**Kick-off: servo pad printer with sealed ink cup and unloading arm**

Moulders and small-appliance makers mark housings one at a time. They want one machine that takes a hand-loaded part, prints it in one colour and puts it on their take-away conveyor. We plan 60 a year at a works cost of about €14,000.

**Work**
- Parts to 170 x 110 mm, 30 to 40 mm high. The arm unloads up to 0.5 kg; the part holder carries 5 kg for hand-unloaded work.
- Marks to 25 x 20 mm; print force to 1,000 N.
- Machine cycle 7.5 s or less, hand loading excluded.
- At least 40 ml of ink. Inks contain ketone solvents.
- The pad is cleaned without stopping production.
- One person changes a job in 15 minutes.

**Place**
- Loading is at the right, at least 500 mm from the print point and 1.0 to 1.4 m above the floor. An operator may lean on that end with 300 N.
- Parts are set down at least 100 mm clear of the cabinet's left side. The customer sets the conveyor's height.
- The machine rolls end-on through a doorway 1.0 m wide and 2.0 m high. It is at most 1.9 m long and 320 kg.
- A fork truck with 60 mm forks can lift it from front or rear.
- Supply: 220 V single-phase, 2 kW; air at 6 bar.
- Emergency stop to EN ISO 13850.

**Maker**
We are a general machine builder with sheet-metal, welding, machining, coating and assembly shops. Outside suppliers cover castings, forgings, mouldings, extrusions, gears, rubber, electronics and standard automation parts.

---

**What the printer has to withstand**

The main load is 1,000 N between pad and part. It opens the frame like a C-clamp, so stiffness matters more than strength. The second is 300 N of leaning on the loading end. A 25 x 20 mm mark has a half-diagonal of 16 mm. A pad with a 40 mm crown radius must flatten by 16² / (2 x 40) = 3.2 mm to cover it, so a few tenths of frame movement are tolerable.

**1. A straight path for the part**

Load, print and unload stations lie on one line along X. A dial with 500 mm between loading and print points sweeps at least 500 + 110 = 610 mm of depth. A straight path takes only the table's 184 mm and leaves the space behind it for inking. The shuttle travels from -250 to +750 mm. Loading is at +600, printing at 0 and unloading at -225.

**2. A belt for the long axis**

At 800 mm/s a screw of 10 mm lead would turn at 4,800 rpm, above the servo's 3,000. An AT5 belt on a 25-tooth pulley moves 125 mm a turn, so through a 3:1 gearbox the 400 W motor needs 1,152 rpm. It gives 1.27 x 3 x 0.9 / 0.0199 = 172 N. The shuttle is estimated at 5.2 kg; with 5 kg on it, 5.3 m/s² takes 54 N.

**3. The ink plate moves and the cup stands still**

A fixed plate would always cover the space below the pad. A plate that draws back 125 mm leaves that space free for cleaning. The 90 mm ceramic ring must stay on the plate at both ends, which takes 90 + 125 = 215 mm. The plate is 250 mm long and leaves 15 mm at one end and 20 mm at the other.

Magnets in the cup pull the ring onto the plate's steel backing, with an estimated 95 N, still to be tested. The cup floats on two pins, so it follows the plate's surface.

**4. The pad travels between ink and part**

Moving the nest back to the inking position would put it among plate and cleaner. Instead the pad moves 158 mm forward on four rail blocks, driven by a 16 x 10 ball screw. The pad's axis lies between the front and rear blocks, so the print force does not pry on the carriage. The front pair takes 105 / 120 of 1,000 N, or 438 N a block; each is rated at 17.8 kN.

**5. Print force from a servo**

An air cylinder would be cheaper, but each job needs its own depth and speed. The 750 W servo gives 2π x 2.39 x 0.9 / 0.010 = 1,350 N through a 10 mm lead, and 500 mm/s at 3,000 rpm. It hangs beside the screw and drives it by a 1:1 belt, which keeps the hood low. A spring brake holds the pad without power. Two 20 mm rods, 136 mm apart, guide it.

**6. Closing the force loop**

- Two steel head beams, 20 mm thick, reach forward from the column. They are 74 mm deep at the nose and 154 mm at the column. Taken as 74 mm throughout, they bend 500 x 366³ / (3 x 210,000 x 675,000) = 0.06 mm.
- Taken as a cantilever from the column, the 10 mm deck alone would bend about 1.4 mm at the shuttle. Two 40 x 100 tubes below it cut that to 0.06 mm.
- At ink pick-up the pad presses on the plate 85 mm ahead of the middle of the bed's front block. Its 13.5 mm floor alone would bend about 0.12 mm at full force.

**7. Carrying the loading end**

The shuttle projects 540 mm past the cabinet. A 100 x 50 x 6 tube supports it. Leaning gives 300 x 540 = 162 N m and 6 MPa in the tube. The 6 mm wall also takes the M6 threads for the shuttle profile. Shims level the profile on the welded frame.

**8. Air where two positions are enough**

The cost aim decides this. Ink plate, arm traverse and arm lift only go from end to end, so cylinders do the work and three servo drives are saved. The plate's 16 mm cylinder pulls 104 N on its weaker stroke. At an assumed friction of 0.3 the ring takes about 30 N.

**9. Unloading by suction**

Fingers would need room beside the part, which the nest fills. Four 15 mm bellows cups, at 6 N each, hold 24 N against 4.9 N for a 0.5 kg part. Gaining 500 mm/s sideways in 0.1 s adds 0.5 x 5 / 0.5 = 5 N at an assumed friction of 0.5. The lift has 60 mm of stroke; a 40 mm part uses 45 mm of it and then clears the nest by 15 mm. The 400 mm traverse sets the longest part down about 120 mm outside the cabinet.

An emergency stop vents the cylinders; only the lift keeps air behind a check valve, so that it doesn't sink. If the ejector lost its air with them, a carried part would drop. Its air is therefore taken off ahead of the dump valve and passes a valve that stands open without power. The price is that the ejector also blows when the machine is switched off, until the shut-off valve at the filter is closed.

**10. Cleaning on the way**

Adhesive tape runs over a platen below the raised pad. The pad dips onto it while the arm unloads. A plate with a 52 x 42 mm window holds the tape down as the pad lifts.

**11. Leads that move**

The pad's leads cross the carriage stroke in a cable chain of 55 mm radius, then reach the cabinet through conduit. The shuttle motor's leads run inside the outrigger. The arm's tubes roll in a loop on a tray, clipped at both ends.

**Making 60 a year**

- No casting or injection tools: 60 sets would not repay them.
- Frame: sawn S235 tube and laser-cut plate, welded, then powder-coated. Holes that align deck and outrigger are drilled after welding.
- Panels and hood: laser-cut sheet, folded where needed. Doors: turret-punched with louvres.
- Most slides and brackets: 6061 plate, milled from few sides. Simple bars are sawn and drilled.
- Cup, pins and axles: turned from bar.
- Pad: silicone in a small polished mould, cured in two charges.
- Bought: servos, gearbox, screws, rails, bearings, belts, pneumatics, switchgear, ceramic ring, feet and castors.

**Assembly and service**

1. Weld, drill and coat the frame; fit feet and castors.
2. Bolt on column, head beams and rails.
3. Build the pad slide on the bench, then set it on its blocks.
4. Clock the head's plates true, tighten, ream and dowel.
5. Slide in the inking unit; add cup, cleaner, pad, shuttle and arm.
6. Fit hood, switchgear, doors, panels and pendant.

For a job change, the pad slides out first, on a dovetail. Loosening the plate's two clamping screws and lifting both cup pins then frees cup and plate together. The nest sits on two dowels. The left hood side keeps the conduits when the hood comes off.

**Check against the brief**

- Works cost: not costed; parts, guards and shop hours must be priced against €14,000 before release. Cylinders on three axes and the lack of large tooling serve it.
- Part size: met in room; the pocket is 190 x 124 mm, so even the largest part needs an insert to locate it, which isn't in the model yet and must be drawn for each job. A 40 mm part passes 9 mm below the pad. Much smaller parts need their own nest and suction plate.
- 0.5 kg and 5 kg: met by the sums above; the cups' hold as the traverse stops at its ends is to be tested.
- Mark size: the pad covers it; transfer to be tested.
- Print force: met by the drive, 1,350 N rated; the frame's total movement is to be tested.
- Cycle: estimated at 6.4 s, to be tested.
- Ink: met, about 58 ml when full.
- Solvents: EPDM and PTFE seals, to be tested.
- Cleaning during production: met in layout; tape performance to be tested.
- Job change in 15 minutes: to be tested.
- Loading point: met, 600 mm from the print point, nest top at 1,257 mm.
- Leaning: met, with 6 MPa in the outrigger and about 110 MPa in the side tube that holds it, against a yield of 235 MPa.
- Set-down: met, about 120 mm clear. The lift goes equally deep at both ends, so the customer must set the conveyor level with the pocket's floor, 1,227 mm up.
- Doorway and length: met without guards; 834 mm deep over pendant and feet, 1,764 mm high and 1,732 mm long over the screw heads. Guards and light curtain have 168 mm of length left, to be checked once they are drawn.
- Mass: estimated at 245 to 275 kg without guards, below 320. That leaves them 45 kg at worst, to be checked by weighing. On an uneven floor three of the four 100 kg castors bear it all: 300 kg, too little for 320 kg, so stronger ones must be chosen.
- Forks: met, with 72 mm below the base on castors and 80 mm on feet.
- Supply: the rated outputs of motors and 24 V supply total 1,550 + 120 = 1,670 W, and the pad rests while shuttle and carriage run. Input power is to be tested. Air is 6 bar.
- Emergency stop: two channels through a safety relay. The cylinders are vented, but for the air that holds the lift, and the servos brake, and torque is cut after 0.3 s; the suction cups keep their vacuum. Compliance to be tested.

Main weak spots, both still open:
- Guarding is missed: the model has no guard or light curtain. Before release, guards round head, shuttle and arm and a light curtain at the loading end must be added to suit the risk assessment; they add to cost, mass and perhaps length. Still to be worked out are the guards' openings for loading and set-down, and the curtain's distance from the shuttle, which depends on the stopping time.
- The pad's travel ends 8 mm ahead of the shuttle's middle. Each nest must bring the print there or behind it. The buyer must be asked where the marks lie on the parts; if nests can't do this, the carriage needs more travel.

design.py (build123d, millimetres) builds the pieces and their assembly, and ends with product, the parts list, where each made piece names the folder of its shop programs. Its other words: bodies: what moves as one, the first standing still; joins: how the copies of a body hold; joints: a tree, each at 0 in the pose drawn; after: joints that move first; loose: taken away before the rest moves; stops: copies that meet at the end of a range; couples: gears, screws, belts and cables; followers: pushed along until they touch; cables: drawn only; order: each copy with the way it comes from, and how far; show: about six seconds of the product at work; slings: cloth or cord fast to two bodies; yearly: how many are made in a year; spec: the ratings, loads, sizes and flows of such a product; turn: leaves its place by turning; drives: what moves each axis; tools: tool points with their payload; unit: two parts of one bought reducer or screw; tolerances: datums, sizes and fits that matter, by piece. Part 1 of 7:

FILE: design.py
"""Servo ink-cup pad printer with a belt shuttle, a tape pad cleaner and a suction unloading arm."""

import math
from functools import cache
from typing import NamedTuple

from build123d import *


RIGHT, LEFT, BACK, FRONT, UP, DOWN = (Vector(v) for v in ((1, 0, 0), (-1, 0, 0), (0, 1, 0), (0, -1, 0), (0, 0, 1), (0, 0, -1)))
LOW, HIGH = (Align.CENTER, Align.CENTER, Align.MIN), (Align.CENTER, Align.CENTER, Align.MAX)


class Space:
    """The box that a piece fills in the machine, as three spans. The piece's own origin is its middle."""

    def __init__(self, xs, ys, zs):
        self.xs, self.ys, self.zs = sorted(xs), sorted(ys), sorted(zs)
        (self.left, self.right), (self.front, self.back), (self.bottom, self.top) = spans = self.xs, self.ys, self.zs
        self.x, self.y, self.z = ((a + b) / 2 for a, b in spans)
        self.size = self.width, self.depth, self.height = tuple(b - a for a, b in spans)
        self.at = Vector(self.x, self.y, self.z)
        self.place = Location(self.at)


class Turned(NamedTuple):
    """A round piece, as (diameter, length) steps from z = 0 upward, outside and inside. A bore of 0 is solid."""

    outside: list
    inside: list = []

    @property
    def length(self):
        return sum(length for _, length in self.outside)

    @property
    def d(self):
        return max(d for d, _ in self.outside)


class Screws(NamedTuple):
    """Like screws of one joint. Each entry is the mouth of a tapped hole and the way into it; grip is what lies under the head."""

    standard: str
    m: int
    length: float
    grip: float
    entries: list


class Guide(NamedTuple):
    """Catalogue sizes of a profile rail and its block."""

    rail: tuple  # width, height, waist
    pitch: float
    hole: tuple  # through, counterbore, its depth
    block: tuple  # length, length of the steel, width
    height: float
    gap: float
    pattern: tuple  # along, across
    thread: tuple  # size, depth


class Servo(NamedTuple):
    """Catalogue sizes of a servo motor."""

    flange: float
    flange_t: float
    length: float
    pilot: float
    circle: float
    hole: float
    shaft: tuple  # diameter, length, key


def span(width, middle=0):
    return middle - width / 2, middle + width / 2


def run(start, length):
    return start, start + length


def grid(xs, ys, zs):
    xs, ys, zs = ([v] if isinstance(v, (int, float)) else v for v in (xs, ys, zs))
    return [Vector(x, y, z) for x in xs for y in ys for z in zs]


def row(middle, pitch, count):
    return [middle + (k - (count - 1) / 2) * pitch for k in range(count)]


def square(circle, middle=0):
    """Where four holes on a bolt circle lie along one axis."""
    return span(circle * math.cos(math.radians(45)), middle)


def into(way, xs, ys, zs):
    return [(point, way) for point in grid(xs, ys, zs)]


def facing(point, way, x_way=None):
    """A place whose z points the given way."""
    return Plane(point, x_dir=x_way or (BACK if abs(way.X) else RIGHT), z_dir=way).location


def rail_holes(guide, ends):
    return row(sum(ends) / 2, guide.pitch, int((ends[1] - ends[0] - 14) // guide.pitch) + 1)


def block_holes(guide, middles):
    return [v for middle in middles for v in span(guide.pattern[0], middle)]


# ---------------------------------------------------------------- standard sizes
CAP, BUTTON, FLUSH, GRUB, PIN = "ISO4762", "ISO7380", "ISO10642", "ISO4026", "ISO2338"
SOFT_GRUB, SOFT_TIP = "brass-tipped set screw", (1.9, 0.9)
PITCH = {3: 0.5, 4: 0.7, 5: 0.8, 6: 1, 8: 1.25, 10: 1.5, 16: 2}
CLEAR = {3: 3.4, 4: 4.5, 5: 5.5, 6: 6.6, 8: 9, 10: 11}
COUNTERBORE = {3: 6.5, 4: 7.5, 5: 9.5, 6: 11, 8: 14, 10: 17.5}
HEAD = {3: 5.5, 4: 7, 5: 8.5, 6: 10, 8: 13, 10: 16}
HEX_KEY = {3: 2.5, 4: 3, 5: 4, 6: 5, 8: 6, 10: 8}
LEAD_IN = 0.5
SHEET = 1.5
EDGE_BREAK = 0.3  # cut edges of plate, sheet and tube that a hand meets are dressed before coating
GUIDE_20 = Guide((20, 17.5, 14.6), 60, (6, 9.5, 8.5), (77.5, 50.5, 44), 30, 4.6, (36, 32), (5, 6))
GUIDE_15 = Guide((15, 10, 12.6), 40, (3.5, 6, 4.5), (42, 27, 32), 16, 4, (20, 25), (3, 4.5))
SERVO_400 = Servo(60, 8, 110, 50, 70, 5.5, (14, 30, 0))
SERVO_750 = Servo(80, 10, 150, 70, 90, 6.6, (19, 35, 6))
BEARING_6900, BEARING_6000 = (10, 13.8, 22, 6), (10, 15.1, 26, 8)  # bore, over the inner ring, outside, width
BEARING_7001, BEARING_7002 = (12, 17.1, 28, 8), (15, 20.4, 32, 9)
BEARING_6804 = (20, 23.8, 32, 7)
BELT_PITCH, BELT_W, BELT_BACK, BELT_TOOTH, BELT_CORD = 5, 16, 1.5, 1.2, 0.6  # AT5; the cords lie BELT_CORD outside the pulley
PULLEY_W, PULLEY_FLANGE, PULLEY_RIM = 21, 1.5, 2.7
BALL_LEAD = 10
SENSOR_D, SENSOR_L, SENSOR_TAIL, SENSOR_GAP = 8, 30, 36, 2  # M8 x 1 barrel
REED, GROOVE_REED, TEE_REACH = (20, 7, 5), (26, 4, 5), 9
GLAND_HOLE, GLAND_H, GROMMET_HOLE = 25.5, 24, 24  # M25 x 1.5 glands
GROMMET, LEAD_BUSH = Turned([(GROMMET_HOLE + 0.5, 12), (28, 2)], [(19, 14)]), Turned([(GROMMET_HOLE + 0.05, 42), (28, 2)], [(19, 44)])
ELBOW_H, ELBOW_REACH = 11, 17  # where the tube enters a push-in elbow
DOWEL_D, DOWEL_L = 6, 24
RIVET_NUT, RIVET_HEAD = {4: (6, 4.7, 8.7, 4.5), 5: (7, 5.6, 9.9, 5.5)}, 0.6  # hole, bore of the neck, length as set, thread
BEARING_NIP = 0.2  # paired bearings stand so far out of their seats, so that the screws clamp the outer rings

# ---------------------------------------------------------------- cabinet
WIDTH, BASE_Z, DECK_Z = 830, 80, 1120
DEPTH = 700
TUBE, TUBE_WALL, TUBE_R, SILL_H = 40, 2.5, 4, 80
DECK = Space(span(WIDTH), (0, DEPTH), run(DECK_Z, -10))
POST_XS, POST_YS = span(WIDTH - TUBE), span(DEPTH - TUBE, DECK.y)
INNER_XS, INNER_YS = span(WIDTH - 2 * TUBE), span(DEPTH - 2 * TUBE, DECK.y)
LEFT_POST = Space(run(DECK.left, TUBE), (0, TUBE), (BASE_Z, DECK.bottom))
RIGHT_POST = Space(run(DECK.right, -TUBE), LEFT_POST.ys, LEFT_POST.zs)
REAR_POST = Space(RIGHT_POST.xs, run(DEPTH, -TUBE), LEFT_POST.zs)
LINTEL = Space(INNER_XS, LEFT_POST.ys, run(DECK.bottom, -TUBE))
SILL = Space(INNER_XS, LEFT_POST.ys, run(BASE_Z, SILL_H))
UPPER_SIDE_TUBE = Space(RIGHT_POST.xs, INNER_YS, LINTEL.zs)
LOWER_SIDE_TUBE = Space(RIGHT_POST.xs, INNER_YS, SILL.zs)
KEEL = Space(span(TUBE, 145), INNER_YS, run(DECK.bottom, -100))  # two close the frame from column to shuttle against the print force
BACKPLATE_ZS = (300, 980)
BACKPLATE_TUBE = Space(INNER_XS, REAR_POST.ys, span(TUBE, BACKPLATE_ZS[0]))
OUTRIGGER, OUTRIGGER_WALL = Space((DECK.right, 899), run(64, 100), (LINTEL.bottom, DECK_Z)), 6
OUTRIGGER_CAP = Space(run(OUTRIGGER.right, 2), span(98, OUTRIGGER.y), span(48, OUTRIGGER.z))
OUTRIGGER_INLET, OUTRIGGER_OUTLET = Vector(845, OUTRIGGER.back, DECK_Z - 28), Vector(UPPER_SIDE_TUBE.left, OUTRIGGER.y, DECK_Z - 28)  # the shuttle's leads run inside
FOOT_PLATE_T, FOOT_M, FOOT_D, FOOT_CONE_H, FOOT_H = 16, 16, 72, 20, 100
CASTOR_XS, CASTOR_YS = span(736), span(480, DECK.y)  # each wheel swivels clear of its raised foot
CASTOR_PLATE, CASTOR_PLATE_T, CASTOR_HOLES, CASTOR_TRAIL, CASTOR_DROP, CASTOR_WHEEL = 60, 2.5, 46, 22, 47, (50, 22)
CASTOR_BAR = Space(run(SILL.right, -50), INNER_YS, run(BASE_Z, 6))
FLOOR = Space(span(738), span(608, DECK.y), run(CASTOR_BAR.top, SHEET))
LEFT_PANEL = Space(run(DECK.left, -SHEET), span(684, DECK.y), (105, 1085))
RIGHT_PANEL = Space(run(DECK.right, SHEET), LEFT_PANEL.ys, LEFT_PANEL.zs)
REAR_PANEL = Space(span(814), run(DEPTH, SHEET), LEFT_PANEL.zs)
PANEL_SCREW_ZS = (180, 640, 1040)
DOOR, DOOR_T, DOOR_CORNER = Space(run(2, 370), (0, 18), (SILL.top + 1.6, LINTEL.bottom - 1.9)), 1.2, 3
PIVOT_X, PIVOT_Y, PIVOT_HOLE, PIVOT_SLEEVE, DOOR_SWING = 362, 7.5, 8.3, (5.3, 8, 6), 110
DOOR_TUBE, DOOR_TUBE_WALL, DOOR_TUBE_R = 20, 1.5, 2.5
DOOR_RAIL = Space(run(DOOR.left + DOOR_CORNER, 340), run(DOOR_T, DOOR_TUBE), run(DOOR.bottom + DOOR_T, DOOR_TUBE))
DOOR_RAIL_XS, DOOR_RAIL_ZS = span(2 * DOOR_RAIL.x), (DOOR_RAIL.z, 2 * DOOR.z - DOOR_RAIL.z)
STILE = Space(run(-DOOR_RAIL.left, -DOOR_TUBE), DOOR_RAIL.ys, (DOOR_RAIL.top, 2 * DOOR.z - DOOR_RAIL.top))  # the left door's
BOLT_CASE, BOLT_D, BOLT_THROW, BOLT_HOLE = Space(span(18, STILE.x), run(STILE.back, 12), run(DOOR.bottom, 76)), 6, 12, 7.5
STAY_X, STAY_D = 110, 2
LOUVRE, LOUVRE_XS, LOUVRE_ZS = (78, 12, 7), (110, 252), row(367, 23, 12)  # length, width, height
LOCK_AT, LOCK_FACE, LOCK_CUTOUT, LOCK_DEPTH, LOCK_KEY_DROP = Vector(44, 0, 615), (22, 72, 4), (18, 62), 14, 17
LOCK_KEY_AT = LOCK_AT + DOWN * LOCK_KEY_DROP
TONGUE = Space((STILE.x - 5, LOCK_AT.X + 11), run(STILE.back + 0.5, 6), span(22, LOCK_KEY_AT.Z))
CATCH = Space(span(44, 60), run(DOOR_RAIL.back, 16), run(LINTEL.bottom, -11.5))
DOOR_JAMBS = ((SILL.top, DOWN), (LINTEL.bottom, UP))  # face, and the way into it

# ---------------------------------------------------------------- pendant
PENDANT, PENDANT_R = Space(span(190, -364), (-81, -15), span(202, 959)), 16
PENDANT_ROOM = Space(span(182, PENDANT.x), (PENDANT.front, PENDANT.back - 4), span(178, PENDANT.z))
PENDANT_RIM = Space(PENDANT.xs, run(PENDANT.front, -2), PENDANT.zs)
PENDANT_FACE = Space(span(183, PENDANT.x), run(PENDANT_RIM.front, -2), span(196, PENDANT.z))
SCREEN = Space(span(119, PENDANT.x - 19), run(PENDANT_FACE.front, -6), span(162, PENDANT.z))
SCREEN_CASE = Space(span(100, SCREEN.x), run(SCREEN.back, 30), span(150, SCREEN.z))
SCREEN_FOIL = Space(span(92, SCREEN.x - 4), run(SCREEN.front, 0.6), span(159, SCREEN.z))
SCREEN_GLASS = Space(span(71, SCREEN_FOIL.x), SCREEN_FOIL.ys, span(126, SCREEN.z))
BUTTONS, BUTTON_HOLE, BUTTON_DEPTH = grid(PENDANT.x + 71, PENDANT_FACE.front, row(PENDANT.z, -45, 4)), 22.3, 40  # IEC 60947-5-1 holes
HANDLE, HANDLE_GAP, HANDLE_BAR, HANDLE_BEVEL = Space(span(116, PENDANT.x), span(16, PENDANT.y), run(PENDANT.top, 30)), 78, 11, (14, 20)
HOOK_T, HOOK_LIP, HOOK_PLAY = 3, 14, 4
PENDANT_LIFT = HOOK_LIP + 1
HOOK = Space((DECK.left, PENDANT.x + 8), (HANDLE.front - HOOK_PLAY - HOOK_T, 0), (HANDLE.top - HANDLE_BAR - HOOK_T, DECK_Z))
HOOK_LEG_XS, HOOK_LIP_XS = run(HOOK.left, 32), run(PENDANT.x - 35, 32)
HOOK_PLAN = [(HOOK.left, 0), (HOOK.left, -14), (HOOK_LIP_XS[0], -34), (HOOK_LIP_XS[0], HOOK.front), (HOOK_LIP_XS[1], HOOK.front),
             (HOOK_LIP_XS[1], -51), (HOOK.right, -51), (HOOK.right, -38), (HOOK_LEG_XS[1], -14), (HOOK_LEG_XS[1], 0)]

# ---------------------------------------------------------------- shuttle
SHUTTLE_Y, SHUTTLE_RANGE, SHUTTLE_TEETH, SHUTTLE_RATIO = 122, (-250, 750), 25, 3
SHIM_XS = (-335, -35, 265, 505, 805)
PROFILE_SHIM = Space(span(40, SHIM_XS[0]), span(84, OUTRIGGER.y), run(DECK_Z, 2))  # each picked in steps of 0.1, so that the profile lies straight on the welded frame
PROFILE, PROFILE_FLOOR = Space((-402, 876), span(120, SHUTTLE_Y), run(PROFILE_SHIM.top, 48)), 14
PROFILE_INSIDE = [(55, PROFILE.height), (55, 7), (24, 7), (24, PROFILE_FLOOR), (-28, PROFILE_FLOOR), (-28, 40), (-55, 40), (-55, PROFILE.height)]
PROFILE_CHAMBER = [(-55, PROFILE_FLOOR), (-40, PROFILE_FLOOR), (-40, 36), (-55, 36)]
PROFILE_GROOVES, PROFILE_GROOVE = (4, 14, 35), (2, 3)  # heights; depth and width
IDLER_END = Space(run(PROFILE.left, -10), PROFILE.ys, run(PROFILE.bottom, 60))
GEARBOX_PLATE = Space((PROFILE.right + 10, 950), run(SHUTTLE_Y + 51, 13), IDLER_END.zs)
DRIVE_END = Space((PROFILE.right, GEARBOX_PLATE.left), (PROFILE.front, GEARBOX_PLATE.back), IDLER_END.zs)
DRIVE_FRONT = Space(GEARBOX_PLATE.xs, run(PROFILE.front, 12), IDLER_END.zs)
DRIVE_FRONT_STEP = (5, 6)  # depth and height of the bevelled step along its top and bottom
DRIVE_CAP = Space(run(GEARBOX_PLATE.right, 5), DRIVE_END.ys, IDLER_END.zs)
DRIVE_GUARD = Space((GEARBOX_PLATE.left + 1, DRIVE_CAP.left), span(96, (DRIVE_FRONT.back + GEARBOX_PLATE.front) / 2), run(PROFILE.bottom + 0.5, 6))
SHUTTLE_COVER, SHUTTLE_COVER_R = Space((IDLER_END.left, DRIVE_CAP.left), span(100, SHUTTLE_Y), run(IDLER_END.top, 8)), 2
SHUTTLE_RAIL_XS, SHUTTLE_RAIL_Z, SHUTTLE_BLOCK_XS = run(-395, 1260), PROFILE.bottom + PROFILE_FLOOR, span(80)
BELT_Y, BELT_Z, IDLER_X, PULLEY_X = SHUTTLE_Y + 37.5, IDLER_END.z, -364.5, 918
GEARBOX_L, GEARBOX_PILOT, GEARBOX_CIRCLE, GEARBOX_SHAFT = 80, 40, 52, (14, 38, 5)  # size 60 planetary gearbox
PULLEY_HUB = (BEARING_6804[0] + 0.01, 9)  # runs in a bearing of its own, which takes two thirds of the belt's pull off the gearbox
PULLEY_PLATE = Space(GEARBOX_PLATE.xs, run(BELT_Y - PULLEY_W / 2 - 1, -9), span(46, BELT_Z))
BELT_TOP = BELT_Z + 20.8
SLIDER = Space(span(168), span(128, SHUTTLE_Y), (SHUTTLE_RAIL_Z + GUIDE_20.height, PROFILE.bottom + 70))
SLIDER_CORE = Space(SLIDER.xs, span(45, SHUTTLE_Y), (SLIDER.bottom, SHUTTLE_COVER.bottom - 2))
SLIDER_DECK, SLIDER_WING = Space(span(112), SLIDER.ys, (BELT_TOP - BELT_BACK, SLIDER_CORE.top)), 11
BELT_CHANNEL = Space(SLIDER.xs, span(BELT_W + 0.4, BELT_Y), (SLIDER_DECK.bottom, BELT_TOP))
SLIDER_WING_YS = span(SLIDER.depth - SLIDER_WING, SHUTTLE_Y)
SLIDER_FLAG_HOLES = grid(span(12), SLIDER.front, SLIDER.top - 5)
BELT_CLAMP, CLAMP_TEETH = Space(span(100), span(29, BELT_Y), (PROFILE.bottom + 40, SLIDER_DECK.bottom)), 19
CLAMP_GROOVE = (3.6, BELT_TOOTH + 0.1)
FORK = Space((PROFILE.left + 3, IDLER_X + 8), (SHUTTLE_Y + 14, SHUTTLE_Y + 54.5), span(32, BELT_Z))
IDLER_SHIM, IDLER_BORE = (10.1, 14, 4), 14.8  # a ring between the inner rings, which the pulley's bore keeps near the axis, and one at each side
IDLER_PITCH = BEARING_6900[3] + IDLER_SHIM[2]
FORK_GAP = Space((IDLER_X - 26, FORK.right + 10), span(2 * IDLER_PITCH + IDLER_SHIM[2] + 0.2, BELT_Y), FORK.zs)
AXLE_D, AXLE_LAND, AXLE_NECK = BEARING_6900[0] - 0.02, 3.5, (8, 5)  # slides through the fork's eyes and the standing inner rings; a set screw in the neck holds it
IDLER_AXLE = Turned([(AXLE_D, AXLE_LAND), AXLE_NECK, (AXLE_D, FORK.depth - AXLE_LAND - AXLE_NECK[1])])
GLIDE, GLIDE_SEAT, GLIDE_XS = Turned([(11.1, 6.5)]), (11, 5), span(148)  # they carry the cover where it sags
SHUTTLE_BUFFER_Z, SHUTTLE_BUFFER_L, BUFFER_D, BUFFER_POST_L = PROFILE.bottom + 52, 30, 14, 20
SHUTTLE_SENSORS = grid((SHUTTLE_RANGE[0] + BELT_CLAMP.left - 6, BELT_CLAMP.right + 6, SHUTTLE_RANGE[1] + BELT_CLAMP.right + 6), PROFILE.back, PROFILE.bottom + 41)  # they see the belt clamp
TABLE = Space(span(260), span(184, SHUTTLE_Y), run(SLIDER.top, 14))
NEST, NEST_R, NEST_BEVEL, NEST_SLOPE = Space(span(248), span(176, SHUTTLE_Y), run(TABLE.top, 51)), 18, 14, 30
NEST_POCKET, NEST_POCKET_R, NEST_FLARE = Space(span(190), span(124, SHUTTLE_Y), run(NEST.top, -30)), 11, 2  # takes a part 25 to 45 high
NEST_DOWELS = [Vector(-100, SHUTTLE_Y - 45, TABLE.top), Vector(100, SHUTTLE_Y + 30, TABLE.top)]

# ---------------------------------------------------------------- column and hood
HOOD, HOOD_LIP, HOOD_TOP_LIP, HOOD_FRONT_LIP = Space(span(260), (30, DEPTH - SHEET), (DECK_Z + 390, DECK_Z + 642)), 12, 24, 30
REAR_COVER = Space(HOOD.xs, run(HOOD.back, SHEET), (DECK_Z + 1, HOOD.top))
COLUMN_T = 8
COLUMN_TOP = Space(HOOD.xs, (480, HOOD.back), run(HOOD.bottom + 0.5, -12))
COLUMN_SEAT_W, COLUMN_CLAMP_HOLES = 42, grid(span(90), span(180, COLUMN_TOP.y), COLUMN_TOP.top)  # the head beams' seats are skimmed after welding
COLUMN_FRONT = Space(HOOD.xs, run(COLUMN_TOP.front, COLUMN_T), (DECK_Z, COLUMN_TOP.bottom))
COLUMN_SIDE = Space(run(HOOD.right, -COLUMN_T), (COLUMN_FRONT.back, HOOD.back), COLUMN_FRONT.zs)
COLUMN_FOOT = Space(run(COLUMN_SIDE.left, -36), run(COLUMN_FRONT.back + 8, 160), run(DECK_Z, 15))
DOORWAY = Space(span(150), COLUMN_FRONT.ys, (DECK_Z - 20, DECK_Z + 171))
HEAD_BEAM = Space(span(20, 102), (47, 680), (HOOD.bottom, DECK_Z + 544))
HEAD_BEAM_XS, HEAD_BEAM_NOSE = (-HEAD_BEAM.x, HEAD_BEAM.x), 74
HEAD_BEAM_WINDOWS = [(250, 60, 50), (340, 68, 64), (440, 76, 76), (590, 70, 70)]  # y, drop below the top, diameter
BEAM_LEAD_HOLE_AT, BEAM_LEAD_HOLE = Vector(HEAD_BEAM.left, 86, HEAD_BEAM.top - 28), 20  # for the limit switch's lead
TIE_PLATE = Space(span(HOOD.width - 2 * SHEET), run(HEAD_BEAM.front, -12), (HEAD_BEAM.top - 60, HOOD.top - 12))
MOTOR_DECK = Space(TIE_PLATE.xs, (451, HOOD.back), run(HEAD_BEAM.top, 12))

# ---------------------------------------------------------------- carriage, under the hood
PAD_Y, PAD_STROKE = 280, 125
OVERTRAVEL = 4  # from the end of a servo's stroke to its buffer
CARRIAGE_STROKE, CARRIAGE_TRIM = PAD_Y - SHUTTLE_Y, 8
CARRIAGE_RANGE = (-CARRIAGE_TRIM, CARRIAGE_STROKE + CARRIAGE_TRIM)  # pick-up and print are both trimmed either way
HEAD_RAIL_YS, HEAD_BLOCK_YS = run(50, 400), (265, 385)
BRIDGE = Space(span(248), (228, 450), run(HEAD_BEAM.top + GUIDE_20.height, 16))
CARRIAGE_FLAGS = [Vector(0, BRIDGE.back - 6, BRIDGE.bottom), Vector(-60, BRIDGE.front + 6, BRIDGE.bottom)]  # screw heads that pass over the home and the limit switch
FLAG_M, FLAG_LEAD = 5, 6
HEAD_SENSORS = [flag + FRONT * (end + sign * FLAG_LEAD) + DOWN * (FLAG_M + SENSOR_GAP) for flag, end, sign in zip(CARRIAGE_FLAGS, CARRIAGE_RANGE, (-1, 1))]
LIMIT_BRACKET = Space(span(28, HEAD_SENSORS[1].X), run(TIE_PLATE.back, 24), MOTOR_DECK.zs)
FEED_X, FEED_Z = 60, DECK_Z + 608  # axis of the carriage's ball screw
FEED_NUT, FEED_NUT_CIRCLE = (16, 28, 57, 48, 40), 38  # screw, body, length, flange, over its flats
NUT_FLANGE_T = 10
NUT_FLOAT = 0.6  # the carriage's nut centres itself on its screw before its flange is tightened
NUT_BRACKET = Space(span(54, FEED_X), run(BRIDGE.back, -28), run(BRIDGE.top, 40))
DRIVE_BLOCK = Space(span(62, FEED_X), run(496, 82), (MOTOR_DECK.top, FEED_Z + 30))
COUPLING_ROOM = Space(DRIVE_BLOCK.xs, (DRIVE_BLOCK.front + 20, DRIVE_BLOCK.back - 12), span(41, FEED_Z))
BEARING_CAP = Space(span(46, FEED_X), run(DRIVE_BLOCK.front - BEARING_NIP, -6), span(46, FEED_Z))
FEED_SCREW = Turned([(10, 11), (16, BEARING_CAP.back - TIE_PLATE.back), (12, 28), (10, 17)])
COUPLING, COUPLING_Y = Turned([(30, 35)], [(10, 15), (16, 5), (14, 15)]), BEARING_CAP.back + 31
HEAD_BUFFER_L = 11
STOP_BLOCK = Space(span(50), run(BRIDGE.back + CARRIAGE_TRIM + OVERTRAVEL + HEAD_BUFFER_L, 15), (MOTOR_DECK.top, BRIDGE.top + 2))
CHAIN_X, CHAIN_R, CHAIN_L, CHAIN_ROOM, CHAIN_FLOOR = -69, 55, 400, (25, 20), 8  # cable chain behind the carriage
CHAIN_ZS = run(MOTOR_DECK.bottom - CHAIN_FLOOR - CHAIN_ROOM[1] / 2, -2 * CHAIN_R)  # fixed run, moving run
CHAIN_FIXED_END = Space(span(35, CHAIN_X), run(497, 24), (CHAIN_ZS[0] - 13, MOTOR_DECK.bottom))
CHAIN_MOVING_END = Space(CHAIN_FIXED_END.xs, run(446, CHAIN_FIXED_END.depth), run(CHAIN_ZS[1] + 13, -CHAIN_FIXED_END.height))
DECK_GROMMET_AT = Vector(CHAIN_X, 470, MOTOR_DECK.top)

# ---------------------------------------------------------------- pad slide
GUIDE_PLATE = Space(span(192), (235, 330), run(DECK_Z + 374, 17))
CARRIAGE_POST, POST_LAP, POST_EDGE = Space(span(45), run(GUIDE_PLATE.front, 12), (GUIDE_PLATE.top + 13, BRIDGE.bottom)), 4, (9, 1)
POST_FOOT = Space(CARRIAGE_POST.xs, run(CARRIAGE_POST.front + POST_LAP, 10), run(GUIDE_PLATE.top, 25))
CARRIAGE_WEB = Space(span(160), run(GUIDE_PLATE.back - 1, -15), (GUIDE_PLATE.top, BRIDGE.bottom))
CHAIN_BRACKET_T = 3
CHAIN_BRACKET = Space(CHAIN_MOVING_END.xs, (CARRIAGE_WEB.back, CHAIN_MOVING_END.back), run(CHAIN_MOVING_END.bottom - CHAIN_BRACKET_T, 46))
PAD_TEETH, PAD_BELT_SPAN, PAD_PULLEY_Z = 28, 100, BRIDGE.top + 1  # for a stock belt 16 AT5/340
PAD_BELT_SLACK, PAD_BELT_TAKE_UP = 8, 2  # the motor slides forward to take the belt over the flanges, and back to tighten it
PAD_MOTOR_Y = PAD_Y + PAD_BELT_SPAN
PAD_MOTOR_WINDOW, PAD_MOTOR_RECESS = 54, 4  # the window passes the pulley; the recess under it guides the motor's pilot
GUARD_POST_L, GUARD_POSTS, GUARD_CORNER = 25, grid(span(26), 333, BRIDGE.top), 4
BELT_GUARD = Space(span(84), (246, NUT_BRACKET.front - 2), (BRIDGE.top + 2, BRIDGE.top + GUARD_POST_L + SHEET))
BEARING_HOUSING, HOUSING_CIRCLE, HOUSING_SEAT = Turned([(62, 18 - BEARING_NIP), (39.96, 3.5 + BEARING_NIP)], [(27, 4), (32, 17.5)]), 52, (40, 4)
PAD_BEARING_Z = BRIDGE.bottom + HOUSING_SEAT[1] - 2 * BEARING_7002[3]
PAD_SCREW = Turned([(20, 202), (15, 30), (12, 22)])
PAD_NUT, PAD_NUT_CIRCLE = (20, 36, 50, 58, 44), 47
CROSS_PLATE = Space(span(180), span(50, PAD_Y), run(DECK_Z + 319, 12))
RAM_SPIGOT, RAM_NECK, RAM_FOOT_CIRCLE = 12, 10, 36
RAM_FOOT = Turned([(RAM_SPIGOT - 0.04, 2.5), (RAM_NECK, 7), (RAM_SPIGOT - 0.04, 16.5), (44, 8), (20.4, 2.5), (22, 9.5)])  # M22 x 1
RAM = Turned([(28, 141), (24.4, 2.5), (26, 11.5)], [(22, 15), (21, 140)])  # M22 x 1 inside, M26 x 1 outside
NUT_HOUSING = Turned([(42, 36), (58, 21)], [(26, 15), (36, 42)])
RAM_FOOT_Z, RAM_Z = CROSS_PLATE.top - 26, CROSS_PLATE.top + 8
NUT_HOUSING_Z = RAM_Z + RAM.outside[0][1]
PAD_NUT_Z = NUT_HOUSING_Z + NUT_HOUSING.length
LOWER_BUFFER = Turned([(59, 8)], [(46, 8)])  # takes the nut housing's collar beyond the stroke
LOWER_BUFFER_Z = NUT_HOUSING_Z + NUT_HOUSING.outside[0][1] - PAD_STROKE - OVERTRAVEL - LOWER_BUFFER.length
ROD_XS, ROD_RECESS, GUIDE_ROD = span(136), 2, Turned([(20, 242)], [(6, 14), (5, 3), (0, 225)])  # the raised rods stand clear between the front rail blocks
PAD_BUSH = (20, 32, 80, 42, 8, 43, 5)  # shaft, body, length, square flange, its thickness, bolt circle, screw
BUMPER = Turned([(33, 35)], [(19.5, 35)])
DOVETAIL_W, DOVETAIL_H, DOVETAIL_ANGLE, DOVETAIL_PLAY = 24, 6, 60, 0.1
DOVETAIL_NECK = DOVETAIL_W / 2 - DOVETAIL_H / math.tan(math.radians(DOVETAIL_ANGLE))
ADJUSTER = Space(span(50), span(50, PAD_Y), run(CROSS_PLATE.bottom, -16))
ADJUSTER_SLIDE = Space(ADJUSTER.xs, ADJUSTER.ys, run(ADJUSTER.bottom, -14))
STEM = Turned([(16, 79)], [(5, 12), (4.2, 3), (0, 49), (4.2, 3), (5, 12)])
STEM_SEAT = (24, 12, 3)  # two flats at each end of the stem lie in such a pocket, and keep the pad square
PAD_HOLDER = Space(span(50), span(44, PAD_Y), run(ADJUSTER_SLIDE.bottom - STEM.length + 2 * STEM_SEAT[2], -20))
PAD_SHOE, SHOE_NOSE = Space(PAD_HOLDER.xs, PAD_HOLDER.ys, run(PAD_HOLDER.bottom, -3)), (1.5, 4)
PAD_STOP = (4.3, 12, 1)  # a wide washer closes the dovetail's rear end
PAD_BASE = Space(PAD_HOLDER.xs, PAD_HOLDER.ys, run(PAD_SHOE.bottom, -8))
PAD, PAD_TIP, PAD_CROWN = Space(span(48), span(42, PAD_Y), run(PAD_BASE.bottom, -29)), (38, 32), 40
PAD_INNER_LAYER = (26, 12)  # the pad is soft right through: two charges of one silicone, each under 20 thick, cure into one
PAD_SENSOR_AT = Vector(ROD_XS[0], PAD_Y + GUIDE_ROD.d / 2 + SENSOR_GAP, BRIDGE.bottom - 10)  # the guide rod's end passes it on the way home

# ---------------------------------------------------------------- ink cup and sliding plate
PLATE_STROKE = 125
CUP_Y = PAD_Y + PLATE_STROKE
SHELF = Space(span(124), (322, 640), run(DECK_Z + 61, 15))
SHELF_LEG_YS = (340, 620)
SHELF_LEG = Space(span(120), span(20, SHELF_LEG_YS[0]), (DECK_Z, SHELF.bottom))
PLATE_RAIL_YS, PLATE_BLOCK_YS = run(SHELF.front, 290), (490, 570)
ETCHED_PLATE = Space(span(100), run(CUP_Y - 60, 250), run(DECK_Z + 130, -0.5))
BACKING_PLATE = Space(ETCHED_PLATE.xs, ETCHED_PLATE.ys, run(ETCHED_PLATE.bottom, -10))
BED = Space(span(124), run(ETCHED_PLATE.front, 256), (SHELF.top + GUIDE_20.height, ETCHED_PLATE.bottom - 0.5))
BED_CHANNEL = Space(span(BACKING_PLATE.width + 4), BED.ys, (BACKING_PLATE.bottom, BED.top))
PLATE_NOTCH = Space(span(16), span(16, BACKING_PLATE.back), BACKING_PLATE.zs)  # seats on the stop pin, and only with this end first
REGISTER_PIN, REGISTER_PLAY = (4, 10), 0.2  # the etched plate is drawn back against both pins before its clips are tightened
REGISTER_PINS = grid(span(50), ETCHED_PLATE.front + 6, BACKING_PLATE.top)
PLATE_MAGNETS, PLATE_MAGNET_SEAT = grid(span(56), row(ETCHED_PLATE.y + 20, 80, 3), BACKING_PLATE.top), 12  # potted flush, they draw the etched plate flat
PLATE_CLIP = Space(run(ETCHED_PLATE.right, -14), run(ETCHED_PLATE.front, 12), run(ETCHED_PLATE.top, SHEET))
PUSH_X, PUSH_Z, PUSH_BODY_L, PUSH_SPARE = 44, SHELF.top + 14.5, 186, 2.5  # ISO 6432 cylinder, 16 bore; its piston stops short of both caps
PUSH_ROD_L = 38 + PUSH_SPARE
CYLINDER_BRACKET = Space(span(36, PUSH_X), run(492, 8), run(SHELF.top, 28))
BED_LUG = Space((PUSH_X - 20, PUSH_X + 8), run(457, 12), (PUSH_Z - 8, BED.bottom))
ROD_SLEEVE = Turned([(14, 3), (8, BED_LUG.depth + 0.2)], [(6, BED_LUG.depth + 3.2)])  # floats in the lug, so that the rod takes no side load
ROD_SLEEVE_Y, ROD_WASHER = BED_LUG.front - ROD_SLEEVE.outside[0][1], (6.4, 12, 1.6)
STOP_LUG = Space(span(20, -40), run(520, 12), BED_LUG.zs)
ABSORBER_D, ABSORBER_L, ABSORBER_STROKE = 8, 40, 6  # M8 x 1; its nose is the slide's stop
ABSORBERS = [(Vector(STOP_LUG.x, STOP_LUG.front - PLATE_STROKE, PUSH_Z), BACK), (Vector(STOP_LUG.x, STOP_LUG.back, PUSH_Z), FRONT)]  # nose, and the way it faces
ABSORBER_POST_YS = [(nose - way * 18).Y for nose, way in ABSORBERS]
ABSORBER_POST = Space(span(26, STOP_LUG.x), span(12, ABSORBER_POST_YS[0]), run(SHELF.top, 24))
PUSH_PORTS = grid(PUSH_X + 10, (CYLINDER_BRACKET.back + 7, CYLINDER_BRACKET.back + PUSH_BODY_L - 7), PUSH_Z)
PLATE_REEDS = grid(PUSH_X, (CYLINDER_BRACKET.back + 26, CYLINDER_BRACKET.back + 19 + PUSH_SPARE + PLATE_STROKE), PUSH_Z)
DOCTOR_RING = (90, 82, 12)  # outside, bore, height
CUP = Turned([(81.9, 3), (79, 2.7), (81.9, 2.3), (100, 16)], [(72, 7), (71, 9), (0, 3), (10.2, 5)])  # M72 x 1 inside
CUP_Z = ETCHED_PLATE.top + 4
MAGNET_HOLDER, MAGNET, MAGNET_CIRCLE, MAGNETS = Turned([(78, 3), (70.4, 2), (72, 4.5)], [(40, 9.5)]), (10, 5), 56, 8
MAGNET_Z = CUP_Z - MAGNET_HOLDER.outside[0][1]  # 1 above the plate, the magnets press the ring on with 95 N
FILL_PLUG, FILL_SEAL, FILL_X = Turned([(10, 6.5), (8.4, 1.5), (14, 3)]), (10.2, 14, 1), 26  # DIN 908 M10 x 1
CUP_PIN, CUP_PIN_YS = Turned([(9.96, 47.5), (18, 10)]), run(CUP_Y, 28)
CUP_PIN_TIP, CUP_PIN_TAPER = 2.5, 20  # draws the cup into place
CUP_BAR, CUP_BAR_H, CUP_BAR_SLOT = Space(span(170), run(COLUMN_FRONT.front, -12), (DECK_Z + 161, DECK_Z + 219)), 35, (48, 72)
CUP_ARM, CUP_ARM_NOSE, CUP_ARM_WING = Space(span(86), (CUP_Y - 15, CUP_BAR.front), run(CUP_BAR.bottom, 40)), 32, 24

# ---------------------------------------------------------------- tape cleaner
TAPE_W, TAPE_T, TAPE_CORE, ROLL_D, WOUND_D = 50, 0.2, 76, 86, 35
PLATEN = Space(span(270), span(56, PAD_Y), run(DECK_Z + 97, -12))
CHEEK, CHEEK_BAR, CHEEK_FOOT = Space(span(312), run(PLATEN.front, -8), (DECK_Z, PLATEN.top + 4)), 18, 236
CHEEK_YS = span(PLATEN.depth + CHEEK.depth, PAD_Y)
STRIPPER = Space(PLATEN.xs, span(PLATEN.depth + 2 * CHEEK.depth, PAD_Y), run(CHEEK.top, 10))
STRIPPER_PASS = Space(span(BED.width + 8), STRIPPER.ys, (STRIPPER.bottom + 3, STRIPPER.top))  # the plate bed runs through it
STRIPPER_WINDOW = Space(span(52), span(42, PAD_Y), STRIPPER.zs)  # its rim holds the tape down as the pad lifts
TAPE_GUIDE = Turned([(8, PLATEN.depth)], [(4, 10), (3.3, 3), (0, 30), (3.3, 3), (4, 10)])
TAPE_GUIDE_XS, TAPE_GUIDE_Z = span(288), PLATEN.top - TAPE_GUIDE.d / 2
ROLL_BRACKET, ROLL_Z = Space(span(60, -226), run(312, 10), run(DECK_Z, 105)), DECK_Z + 81
ROLL_SPINDLE = Turned([(24, 4), (11.85, 54.7)], [(6, 12), (5, 3), (0, 28.7), (5, 3), (6, 12)])
HUB_RING, HUB_D, HUB_GROOVE = (67, 6), TAPE_CORE - 0.5, 7  # two sponge rings grip cores of 76 to 78
ROLL_HUB = Turned([(80, 3), (HUB_D, 8.5), (HUB_RING[0], HUB_GROOVE), (HUB_D, 19), (HUB_RING[0], HUB_GROOVE), (HUB_D, 9.5)], [(12, 54)])
HUB_WINDOWS, HUB_WINDOW_D, HUB_WINDOW_DEPTH, HUB_WINDOW_CIRCLE = 6, 12, 25, 50  # in the hub's back; the sensor counts them: no pulse, no tape
ROLL_HUB_Y = ROLL_BRACKET.front - ROLL_SPINDLE.outside[0][1]
TAPE_SENSOR_AT = Vector(ROLL_BRACKET.x, ROLL_BRACKET.front, ROLL_Z - HUB_WINDOW_CIRCLE / 2)
TAPE_MOTOR_PLATE = Space(span(74, 237), run(315, 10), run(DECK_Z, 124))
TAPE_MOTOR, TAPE_MOTOR_CIRCLE = Space(span(70, TAPE_MOTOR_PLATE.x), run(TAPE_MOTOR_PLATE.back, 115), span(70, DECK_Z + 88)), 82
SPOOL, SPOOL_AT, SPOOL_FLAT = Turned([(32, 61)], [(10, 30), (22, 31)]), Vector(TAPE_MOTOR.x, TAPE_MOTOR_PLATE.front - 1, TAPE_MOTOR.z - 13), 4

# ---------------------------------------------------------------- unloading arm
ARM_X, ARM_STROKE, LIFT_STROKE = -273, 400, 60
ARM_COVER = Space((-769, -192), run(255, SHEET), run(DECK_Z + 257, 78))
ARM_END = Space(run(ARM_COVER.right, -10), (ARM_COVER.back, 310), ARM_COVER.zs)
ARM_END_XS = (ARM_COVER.left + ARM_END.width / 2, ARM_END.x)
ARM_BEAM = Space((ARM_COVER.left + ARM_END.width, ARM_END.left), span(40, 283), run(DECK_Z + 260, 30))
ARM_BASE, ARM_POST_XS = Space((DECK.left, -298), (275, 386), run(DECK_Z, 10)), (-405, -308)
ARM_POST = Space(span(10, ARM_POST_XS[0]), run(ARM_BEAM.back, 55), (ARM_BASE.top, ARM_BEAM.top))
ARM_RUNG = Space((ARM_POST.right, ARM_POST_XS[1] - ARM_POST.width / 2), run(ARM_POST.front + 2, 50), span(10, DECK_Z + 167))
ARM_RAIL_XS, ARM_BLOCK_XS = run(-730, 520), span(43, ARM_X)
RODLESS, RODLESS_CAP, RODLESS_TUBE = Space((-733, -213), ARM_BEAM.ys, run(ARM_BEAM.top, 44)), 22, 22
RODLESS_CAP_XS = span(RODLESS.width - RODLESS_CAP, RODLESS.x)
RODLESS_SLIDER = Space(run(RODLESS.right - RODLESS_CAP, -76), span(38, ARM_BEAM.y), (ARM_BEAM.top + 3, RODLESS.top + 8))
ARM_CARRIAGE = Space(span(76, ARM_X), run(ARM_COVER.front - 2, -12), (ARM_BEAM.bottom - GUIDE_15.height - 8, RODLESS_SLIDER.top + 10))
LOWER_LINK = Space(ARM_CARRIAGE.xs, (ARM_CARRIAGE.back, ARM_BEAM.back - 2), run(ARM_CARRIAGE.bottom, 8))
UPPER_LINK = Space(ARM_CARRIAGE.xs, LOWER_LINK.ys, (RODLESS_SLIDER.top, ARM_CARRIAGE.top))
ARM_NOSE = Space(span(38, ARM_X), (SHUTTLE_Y - 46, ARM_CARRIAGE.front), run(DECK_Z + 260, 17))
LIFT_CYLINDER, LIFT_HOLES = Space(span(36, ARM_X), span(36, SHUTTLE_Y), run(ARM_NOSE.top, 90)), 25.5
LIFT_ROD_YS, LIFT_ROD, LIFT_BUSH = span(62, SHUTTLE_Y), Turned([(8, 150)], [(4, 12), (3.3, 3), (0, 135)]), (8, 15, 45, 25, 5, 24, 3)
TOOL_PLATE = Space((-325, -134), span(120, SHUTTLE_Y), run(DECK_Z + 235, 4))
TOOL_BAR = Space(span(30, ARM_X), span(84, SHUTTLE_Y), run(TOOL_PLATE.top, 6))
STROKE_NUT, STROKE_NUT_Z = Turned([(17, 4), (16, 50)], [(8.6, 42), (8, 12)]), LIFT_CYLINDER.top + LIFT_STROKE  # its skirt screws 42 down over the plain rod
PISTON_ROD = Turned([(8, 102), (19.9, 10), (8, 143)], [(5, 12), (0, 243)])
LIFT_PORTS = [Vector(LIFT_CYLINDER.right, SHUTTLE_Y - 6, LIFT_CYLINDER.bottom + 7), Vector(LIFT_CYLINDER.right, SHUTTLE_Y + 6, LIFT_CYLINDER.top - 7)]
RODLESS_PORTS = grid(RODLESS_CAP_XS, RODLESS.y, RODLESS.top)
TRAVERSE_REEDS = grid(span(RODLESS.width - 37, RODLESS.x), RODLESS.back, RODLESS.z)
LIFT_GROOVE_XS, LIFT_GROOVE_DEPTH = span(14, ARM_X), 3
LIFT_REEDS = grid(LIFT_GROOVE_XS[0], LIFT_CYLINDER.back - LIFT_GROOVE_DEPTH, span(LIFT_STROKE, LIFT_CYLINDER.z))  # they slide along a groove to suit the stroke
LOOP_TRAY = Space((-700, -425), run(ARM_BEAM.back, 102), (ARM_BEAM.bottom + 6, ARM_BEAM.top + 13))  # carries the carriage's rolling tubes
CLIP_D, CLIP_W, CLIP_T, CLIP_BEND = 9, 12, 0.8, 1.5  # P-clip: its bore, and the band's width, thickness and bend
CLIP_HOLE, CLIP_REACH, CLIP_END = 5.3, 13, 19  # its screw hole; from the bundle to the screw, and to the legs' end
LINER_T, LINER_W, LINER_ARC = 1.5, 14.4, 283
CLIP_RISE = CLIP_D / 2 + LINER_T + CLIP_T
# A clip grips each end of the rolling loop: the place of its screw, the way it faces, and the way to the bundle
TUBE_CLIPS = [(Vector(LOOP_TRAY.right - 30, LOOP_TRAY.back - 32, LOOP_TRAY.top), UP, BACK), (Vector(ARM_X - 6, UPPER_LINK.back, UPPER_LINK.top - 4.5), BACK, UP)]
TEES = [Vector(x, SHUTTLE_Y, DECK_Z + z) for x, z in ((-336, 347), (-138, 325), (-187, 352))]
TEE_WAYS = [(BACK.rotate(Axis.Z, -35), UP), (BACK.rotate(Axis.Z, -40), LEFT.rotate(Axis.Y, 30).rotate(Axis.Z, -40)), (RIGHT, BACK)]  # run, branch
ROD_CAP = Turned([(9.5, 16)], [(7.8, 14), (0, 2)])
SUCKERS = [Vector(x, SHUTTLE_Y + y, TOOL_PLATE.bottom) for x, y in ((-297, -45), (-297, 45), (-196, -45), (-153, 45))]
SUCKER_DROP, SUCKER_RISE, SUCKER_BARB, SUCKER_H = 25, 24, 10, 18

# ---------------------------------------------------------------- switchgear and air
BACKPLATE = Space(span(700), run(REAR_POST.front, -6), (BACKPLATE_ZS[0] - 20, BACKPLATE_ZS[1] + 20))

DIN_RAIL = Space(span(600), run(BACKPLATE.front, -7.5), span(35, 650))  # EN 60715
DUCT, DUCT_ZS, DUCT_PITCH = Space(span(650), run(BACKPLATE.front, -60), span(40, 555)), (555, 745), 25


def on_rail(x, width, depth, height):
    return Space(span(width, x), run(DIN_RAIL.front + 4, -depth), span(height, DIN_RAIL.z))


def on_backplate(x, z, width, depth, height):
    return Space(span(width, x), run(BACKPLATE.front, -depth), span(height, z))


BREAKER, CONTACTOR, SAFETY_RELAY = on_rail(250, 36, 74, 82), on_rail(175, 45, 86, 78), on_rail(125, 22.5, 112, 98)
SUPPLY, PLC, TERMINALS = on_rail(50, 55, 100, 90), on_rail(-112.5, 175, 82, 90), on_rail(-250, 94, 58, 60)
PLC_XS = row(PLC.x, DUCT_PITCH, 6)
DRIVER_XS = (-200, -100, 0)  # pad, carriage, shuttle
DRIVER_SOCKETS = ((55, 14), (20, 24), (-15, 18), (-50, 30))  # place and height of display, bus, encoder and motor socket
DRIVER, LINE_FILTER = on_backplate(DRIVER_XS[0], 870, 50, 150, 170), on_backplate(225, 860, 55, 45, 120)
MANIFOLD, VALVE_XS, VALVE = on_backplate(-187.5, 400, 125, 25, 60), row(-187.5, DUCT_PITCH, 4), (22, 27, 100)  # traverse, lift, plate, vacuum
VALVE_PORTS = grid(VALVE_XS, MANIFOLD.front - VALVE[1], span(19, MANIFOLD.z))
VACUUM_SUPPLY_AT = Vector(VALVE_XS[3], MANIFOLD.y, MANIFOLD.bottom)  # the vacuum's valve keeps its air when the others are vented
EJECTOR = on_backplate(-100, 430, 24, 36, 80)
EJECTOR_PORTS = grid(EJECTOR.x, EJECTOR.front, span(30, EJECTOR.z))  # air, vacuum
DUMP_VALVE = on_backplate(-300, 420, 30, MANIFOLD.depth, 110)
EARTH_BAR, EARTH_WAYS, LUG_T, LOCK_WASHER_T = on_backplate(240, 340, 160, 12, 12), 14, 1, 0.6
EARTH_XS = row(EARTH_BAR.x, 9, EARTH_WAYS)
STANDOFF_L = 10
BOARD = Space(span(220, 87.5), run(BACKPLATE.front - STANDOFF_L, -1.6), span(80, 450))
BOARD_HOLES, BOARD_HOLE = grid(row(BOARD.x, 105, 3), BOARD.back, span(70, BOARD.z)), 3.2
BOARD_TERMINALS = grid(row(BOARD.x, DUCT_PITCH, 8), BOARD.front - 3, BOARD.top - 7)  # four valves, brake, tape motor, PLC, supply
AIR_UNIT = Space(run(LEFT_PANEL.left, -50), span(50, 540), span(40, MANIFOLD.z))
FAN, FAN_HOLES = Space(run(RIGHT_PANEL.left, -25), span(120, 330), span(120, 900)), 105
ISOLATOR_AT = Vector(RIGHT_PANEL.right, 540, 900)
ISOLATOR_PLATE_T, ISOLATOR_HOLES = 5, 36
ISOLATOR_INLET = ISOLATOR_AT + (-54, 0, -22)
CORD_GLAND_AT = Vector(RIGHT_PANEL.right, ISOLATOR_AT.Y, 240)
PLUG, PLUG_AT = Turned([(14, 20), (36, 30)]), Vector(RIGHT_PANEL.right + 60, 620, 18)
AIR_HOLE_AT = Vector(LEFT_PANEL.left, AIR_UNIT.y, AIR_UNIT.z)
PENDANT_GLAND_AT, PANEL_GLAND_AT = Vector(PENDANT.left, PENDANT.y + 4, PENDANT.z - 6), Vector(LEFT_PANEL.left, 130, 905)
HOOD_GLANDS = [Vector(HOOD.left, 350, DECK_Z + 612), Vector(HOOD.left, 600, DECK_Z + 612)]
DECK_GLANDS = [Vector(-318, 408, DECK_Z), Vector(-332, 500, DECK_Z)]
LEAD_GLANDS = [Vector(-356, 408, DECK_Z), Vector(-356, 560, DECK_Z), Vector(68, 575, DECK_Z), Vector(340, 250, DECK_Z)]

# Earth points, masked from the paint: the place, the way it faces, and the way its lug points.
EARTH_STUDS = [(Vector(RIGHT_PANEL.left, 620, 300), LEFT, DOWN), (Vector(LEFT_PANEL.right, 620, 300), RIGHT, DOWN), (Vector(100, REAR_PANEL.front, 268), FRONT, DOWN),
               (Vector(100, 600, FLOOR.top), UP, RIGHT), (Vector(HOOD.left + SHEET, 590, DECK_Z + 476), RIGHT, DOWN), (Vector(HOOD.right - SHEET, 590, DECK_Z + 476), LEFT, DOWN),
               (Vector(40, REAR_COVER.front, DECK_Z + 476), FRONT, DOWN)]
FRAME_EARTHS = [(Vector(300, 620, DECK.bottom), DOWN, RIGHT), (Vector(0, 680, COLUMN_TOP.top), UP, FRONT)]
DOOR_EARTHS = [(Vector(x, DOOR_RAIL.back, DOOR_RAIL.z), BACK, way) for x, way in zip(DOOR_RAIL_XS, (LEFT, RIGHT))]

# ---------------------------------------------------------------- cable ways
LOWER_DUCT, UPPER_DUCT = DUCT_ZS
LANES, UNDER_DECK, ARM_LOOP_X = row(DUCT.y, 6, 7), KEEL.bottom - 25, -500
AIR_BLUE = "#1746b4"
PENDANT_CONDUIT = [(-537, -44, 918), (-563, -44, 826), (-559, -44, 722), (-530, -44, 606), (-493, -44, 468), (-469, -30, 346), (-500, 35, 275),
                   (-572, 105, 285), (-628, 130, 402), (-634, 130, 535), (-606, 130, 665), (-548, 130, 810), (-505, 130, 875)]
HEAD_CONDUITS = [[(-228, 350, 570), (-271, 355, 490), (-297, 375, 409), (-318, 402, 250)],  # heights above the deck
                 [(-224, 600, 574), (-268, 594, 511), (-310, 570, 442), (-365, 510, 261), (-353, 500, 167)]]
VACUUM_TUBES = [([(-321, 80, 299), (-348, 90, 327)], [(-311, 160, 325)]), ([(-199, 80, 312), (-170, 95, 330)], [(-139, 160, 300)]),
                ([(-305, 98, 366), (-267, 79, 347), (-231, 84, 341)], [])]

# ---------------------------------------------------------------- screwed joints
# Screws on moving links, rails and drives go in with medium-strength thread locker; those undone for a new job (pad, plate, cup, nest) go in dry.
CASTOR_HOLE_YS = [v for y in CASTOR_YS for v in span(CASTOR_HOLES, y)]
SCREWS = {
    "Castor screw": Screws(CAP, 5, 8, CASTOR_PLATE_T, into(UP, span(2 * CASTOR_XS[1] - CASTOR_HOLES), CASTOR_HOLE_YS, BASE_Z)),
    "Outer castor screw": Screws(CAP, 5, 12, CASTOR_PLATE_T, into(UP, span(2 * CASTOR_XS[1] + CASTOR_HOLES), CASTOR_HOLE_YS, BASE_Z)),
    "Floor screw": Screws(BUTTON, 4, 8, SHEET, into(DOWN, (-CASTOR_BAR.x, CASTOR_BAR.x), span(400, DECK.y), CASTOR_BAR.top)),
    "Side panel screw": Screws(BUTTON, 4, 10, SHEET, into(RIGHT, DECK.left, POST_YS, PANEL_SCREW_ZS) + into(LEFT, DECK.right, POST_YS, PANEL_SCREW_ZS)
                               + into(FRONT, POST_XS, DEPTH, PANEL_SCREW_ZS)),  # left, right and rear side
    "Catch screw": Screws(CAP, 4, 20, CATCH.height, [entry for x in span(2 * CATCH.x) for z, way in DOOR_JAMBS for entry in into(way, span(30, x), CATCH.y, z)]),
    "Door pivot screw": Screws(CAP, 5, 16, PIVOT_SLEEVE[2], [(Vector(x, PIVOT_Y, z), way) for x in span(2 * PIVOT_X) for z, way in DOOR_JAMBS]),
    "Bolt screw": Screws(CAP, 4, 16, 7.5, into(FRONT, STILE.x, STILE.back, [z for inset in (52, 68) for z in span(DOOR.height - 2 * inset, DOOR.z)])),
    "Stay screw": Screws(BUTTON, 5, 12, STAY_D, into(UP, span(2 * STAY_X), CATCH.y, LINTEL.bottom) + into(FRONT, DOOR_RAIL_XS, DOOR_RAIL.back, DOOR_RAIL_ZS[1])
                         + [(point, -way) for point, way, _ in TUBE_CLIPS]),  # two more hold the arm's tube clips
    "Lock screw": Screws(BUTTON, 4, 8, 2, into(FRONT, LOCK_AT.X, LOCK_DEPTH, LOCK_AT.Z + 12)),
    "Tongue screw": Screws(BUTTON, 4, 12, TONGUE.depth + 1, into(FRONT, LOCK_AT.X, TONGUE.front, TONGUE.z)),
    "Hook screw": Screws(BUTTON, 5, 16, HOOK_T, into(BACK, (HOOK.left + 9, HOOK.left + 25), 0, DECK.bottom - 7)),
    "Handle screw": Screws(CAP, 5, 25, PENDANT.top - PENDANT_ROOM.top, into(UP, span(96, PENDANT.x), PENDANT.y, PENDANT.top) + into(DOWN, span(96, PENDANT.x), PENDANT.y, PENDANT.bottom)),
    "Pendant screw": Screws(BUTTON, 4, 12, 4, into(BACK, row(PENDANT.x, 81, 3), PENDANT.front, span(186, PENDANT.z))),
    "Screen screw": Screws(CAP, 3, 6, PENDANT_FACE.depth, into(FRONT, span(110, SCREEN.x), SCREEN.back, span(120, SCREEN.z))),

    "Profile screw": Screws(BUTTON, 6, 25, PROFILE_FLOOR + PROFILE_SHIM.height, into(DOWN, SHIM_XS, (SHUTTLE_Y - 20, SHUTTLE_Y + 17), DECK_Z)),
    "Shuttle rail screw": Screws(CAP, 5, 20, 9, into(DOWN, rail_holes(GUIDE_20, SHUTTLE_RAIL_XS), SHUTTLE_Y, SHUTTLE_RAIL_Z)),
    "Profile end screw": Screws(CAP, 5, 16, 4.5, [(Vector(x, SHUTTLE_Y + y, PROFILE.bottom + z), way) for x, way in zip(PROFILE.xs, (RIGHT, LEFT)) for y, z in ((-41, 7), (-34, 32), (12, 7))]),
    "Drive plate screw": Screws(CAP, 4, 12, 5.5, into(RIGHT, DRIVE_END.right, GEARBOX_PLATE.y, span(50, BELT_Z)) + into(RIGHT, DRIVE_END.right, (DRIVE_FRONT.y, PULLEY_PLATE.y), span(24, BELT_Z))),
    "Drive cap screw": Screws(BUTTON, 4, 12, DRIVE_CAP.width, into(LEFT, DRIVE_CAP.left, GEARBOX_PLATE.y, span(50, BELT_Z)) + into(LEFT, DRIVE_CAP.left, (DRIVE_FRONT.y, PULLEY_PLATE.y), span(24, BELT_Z))),
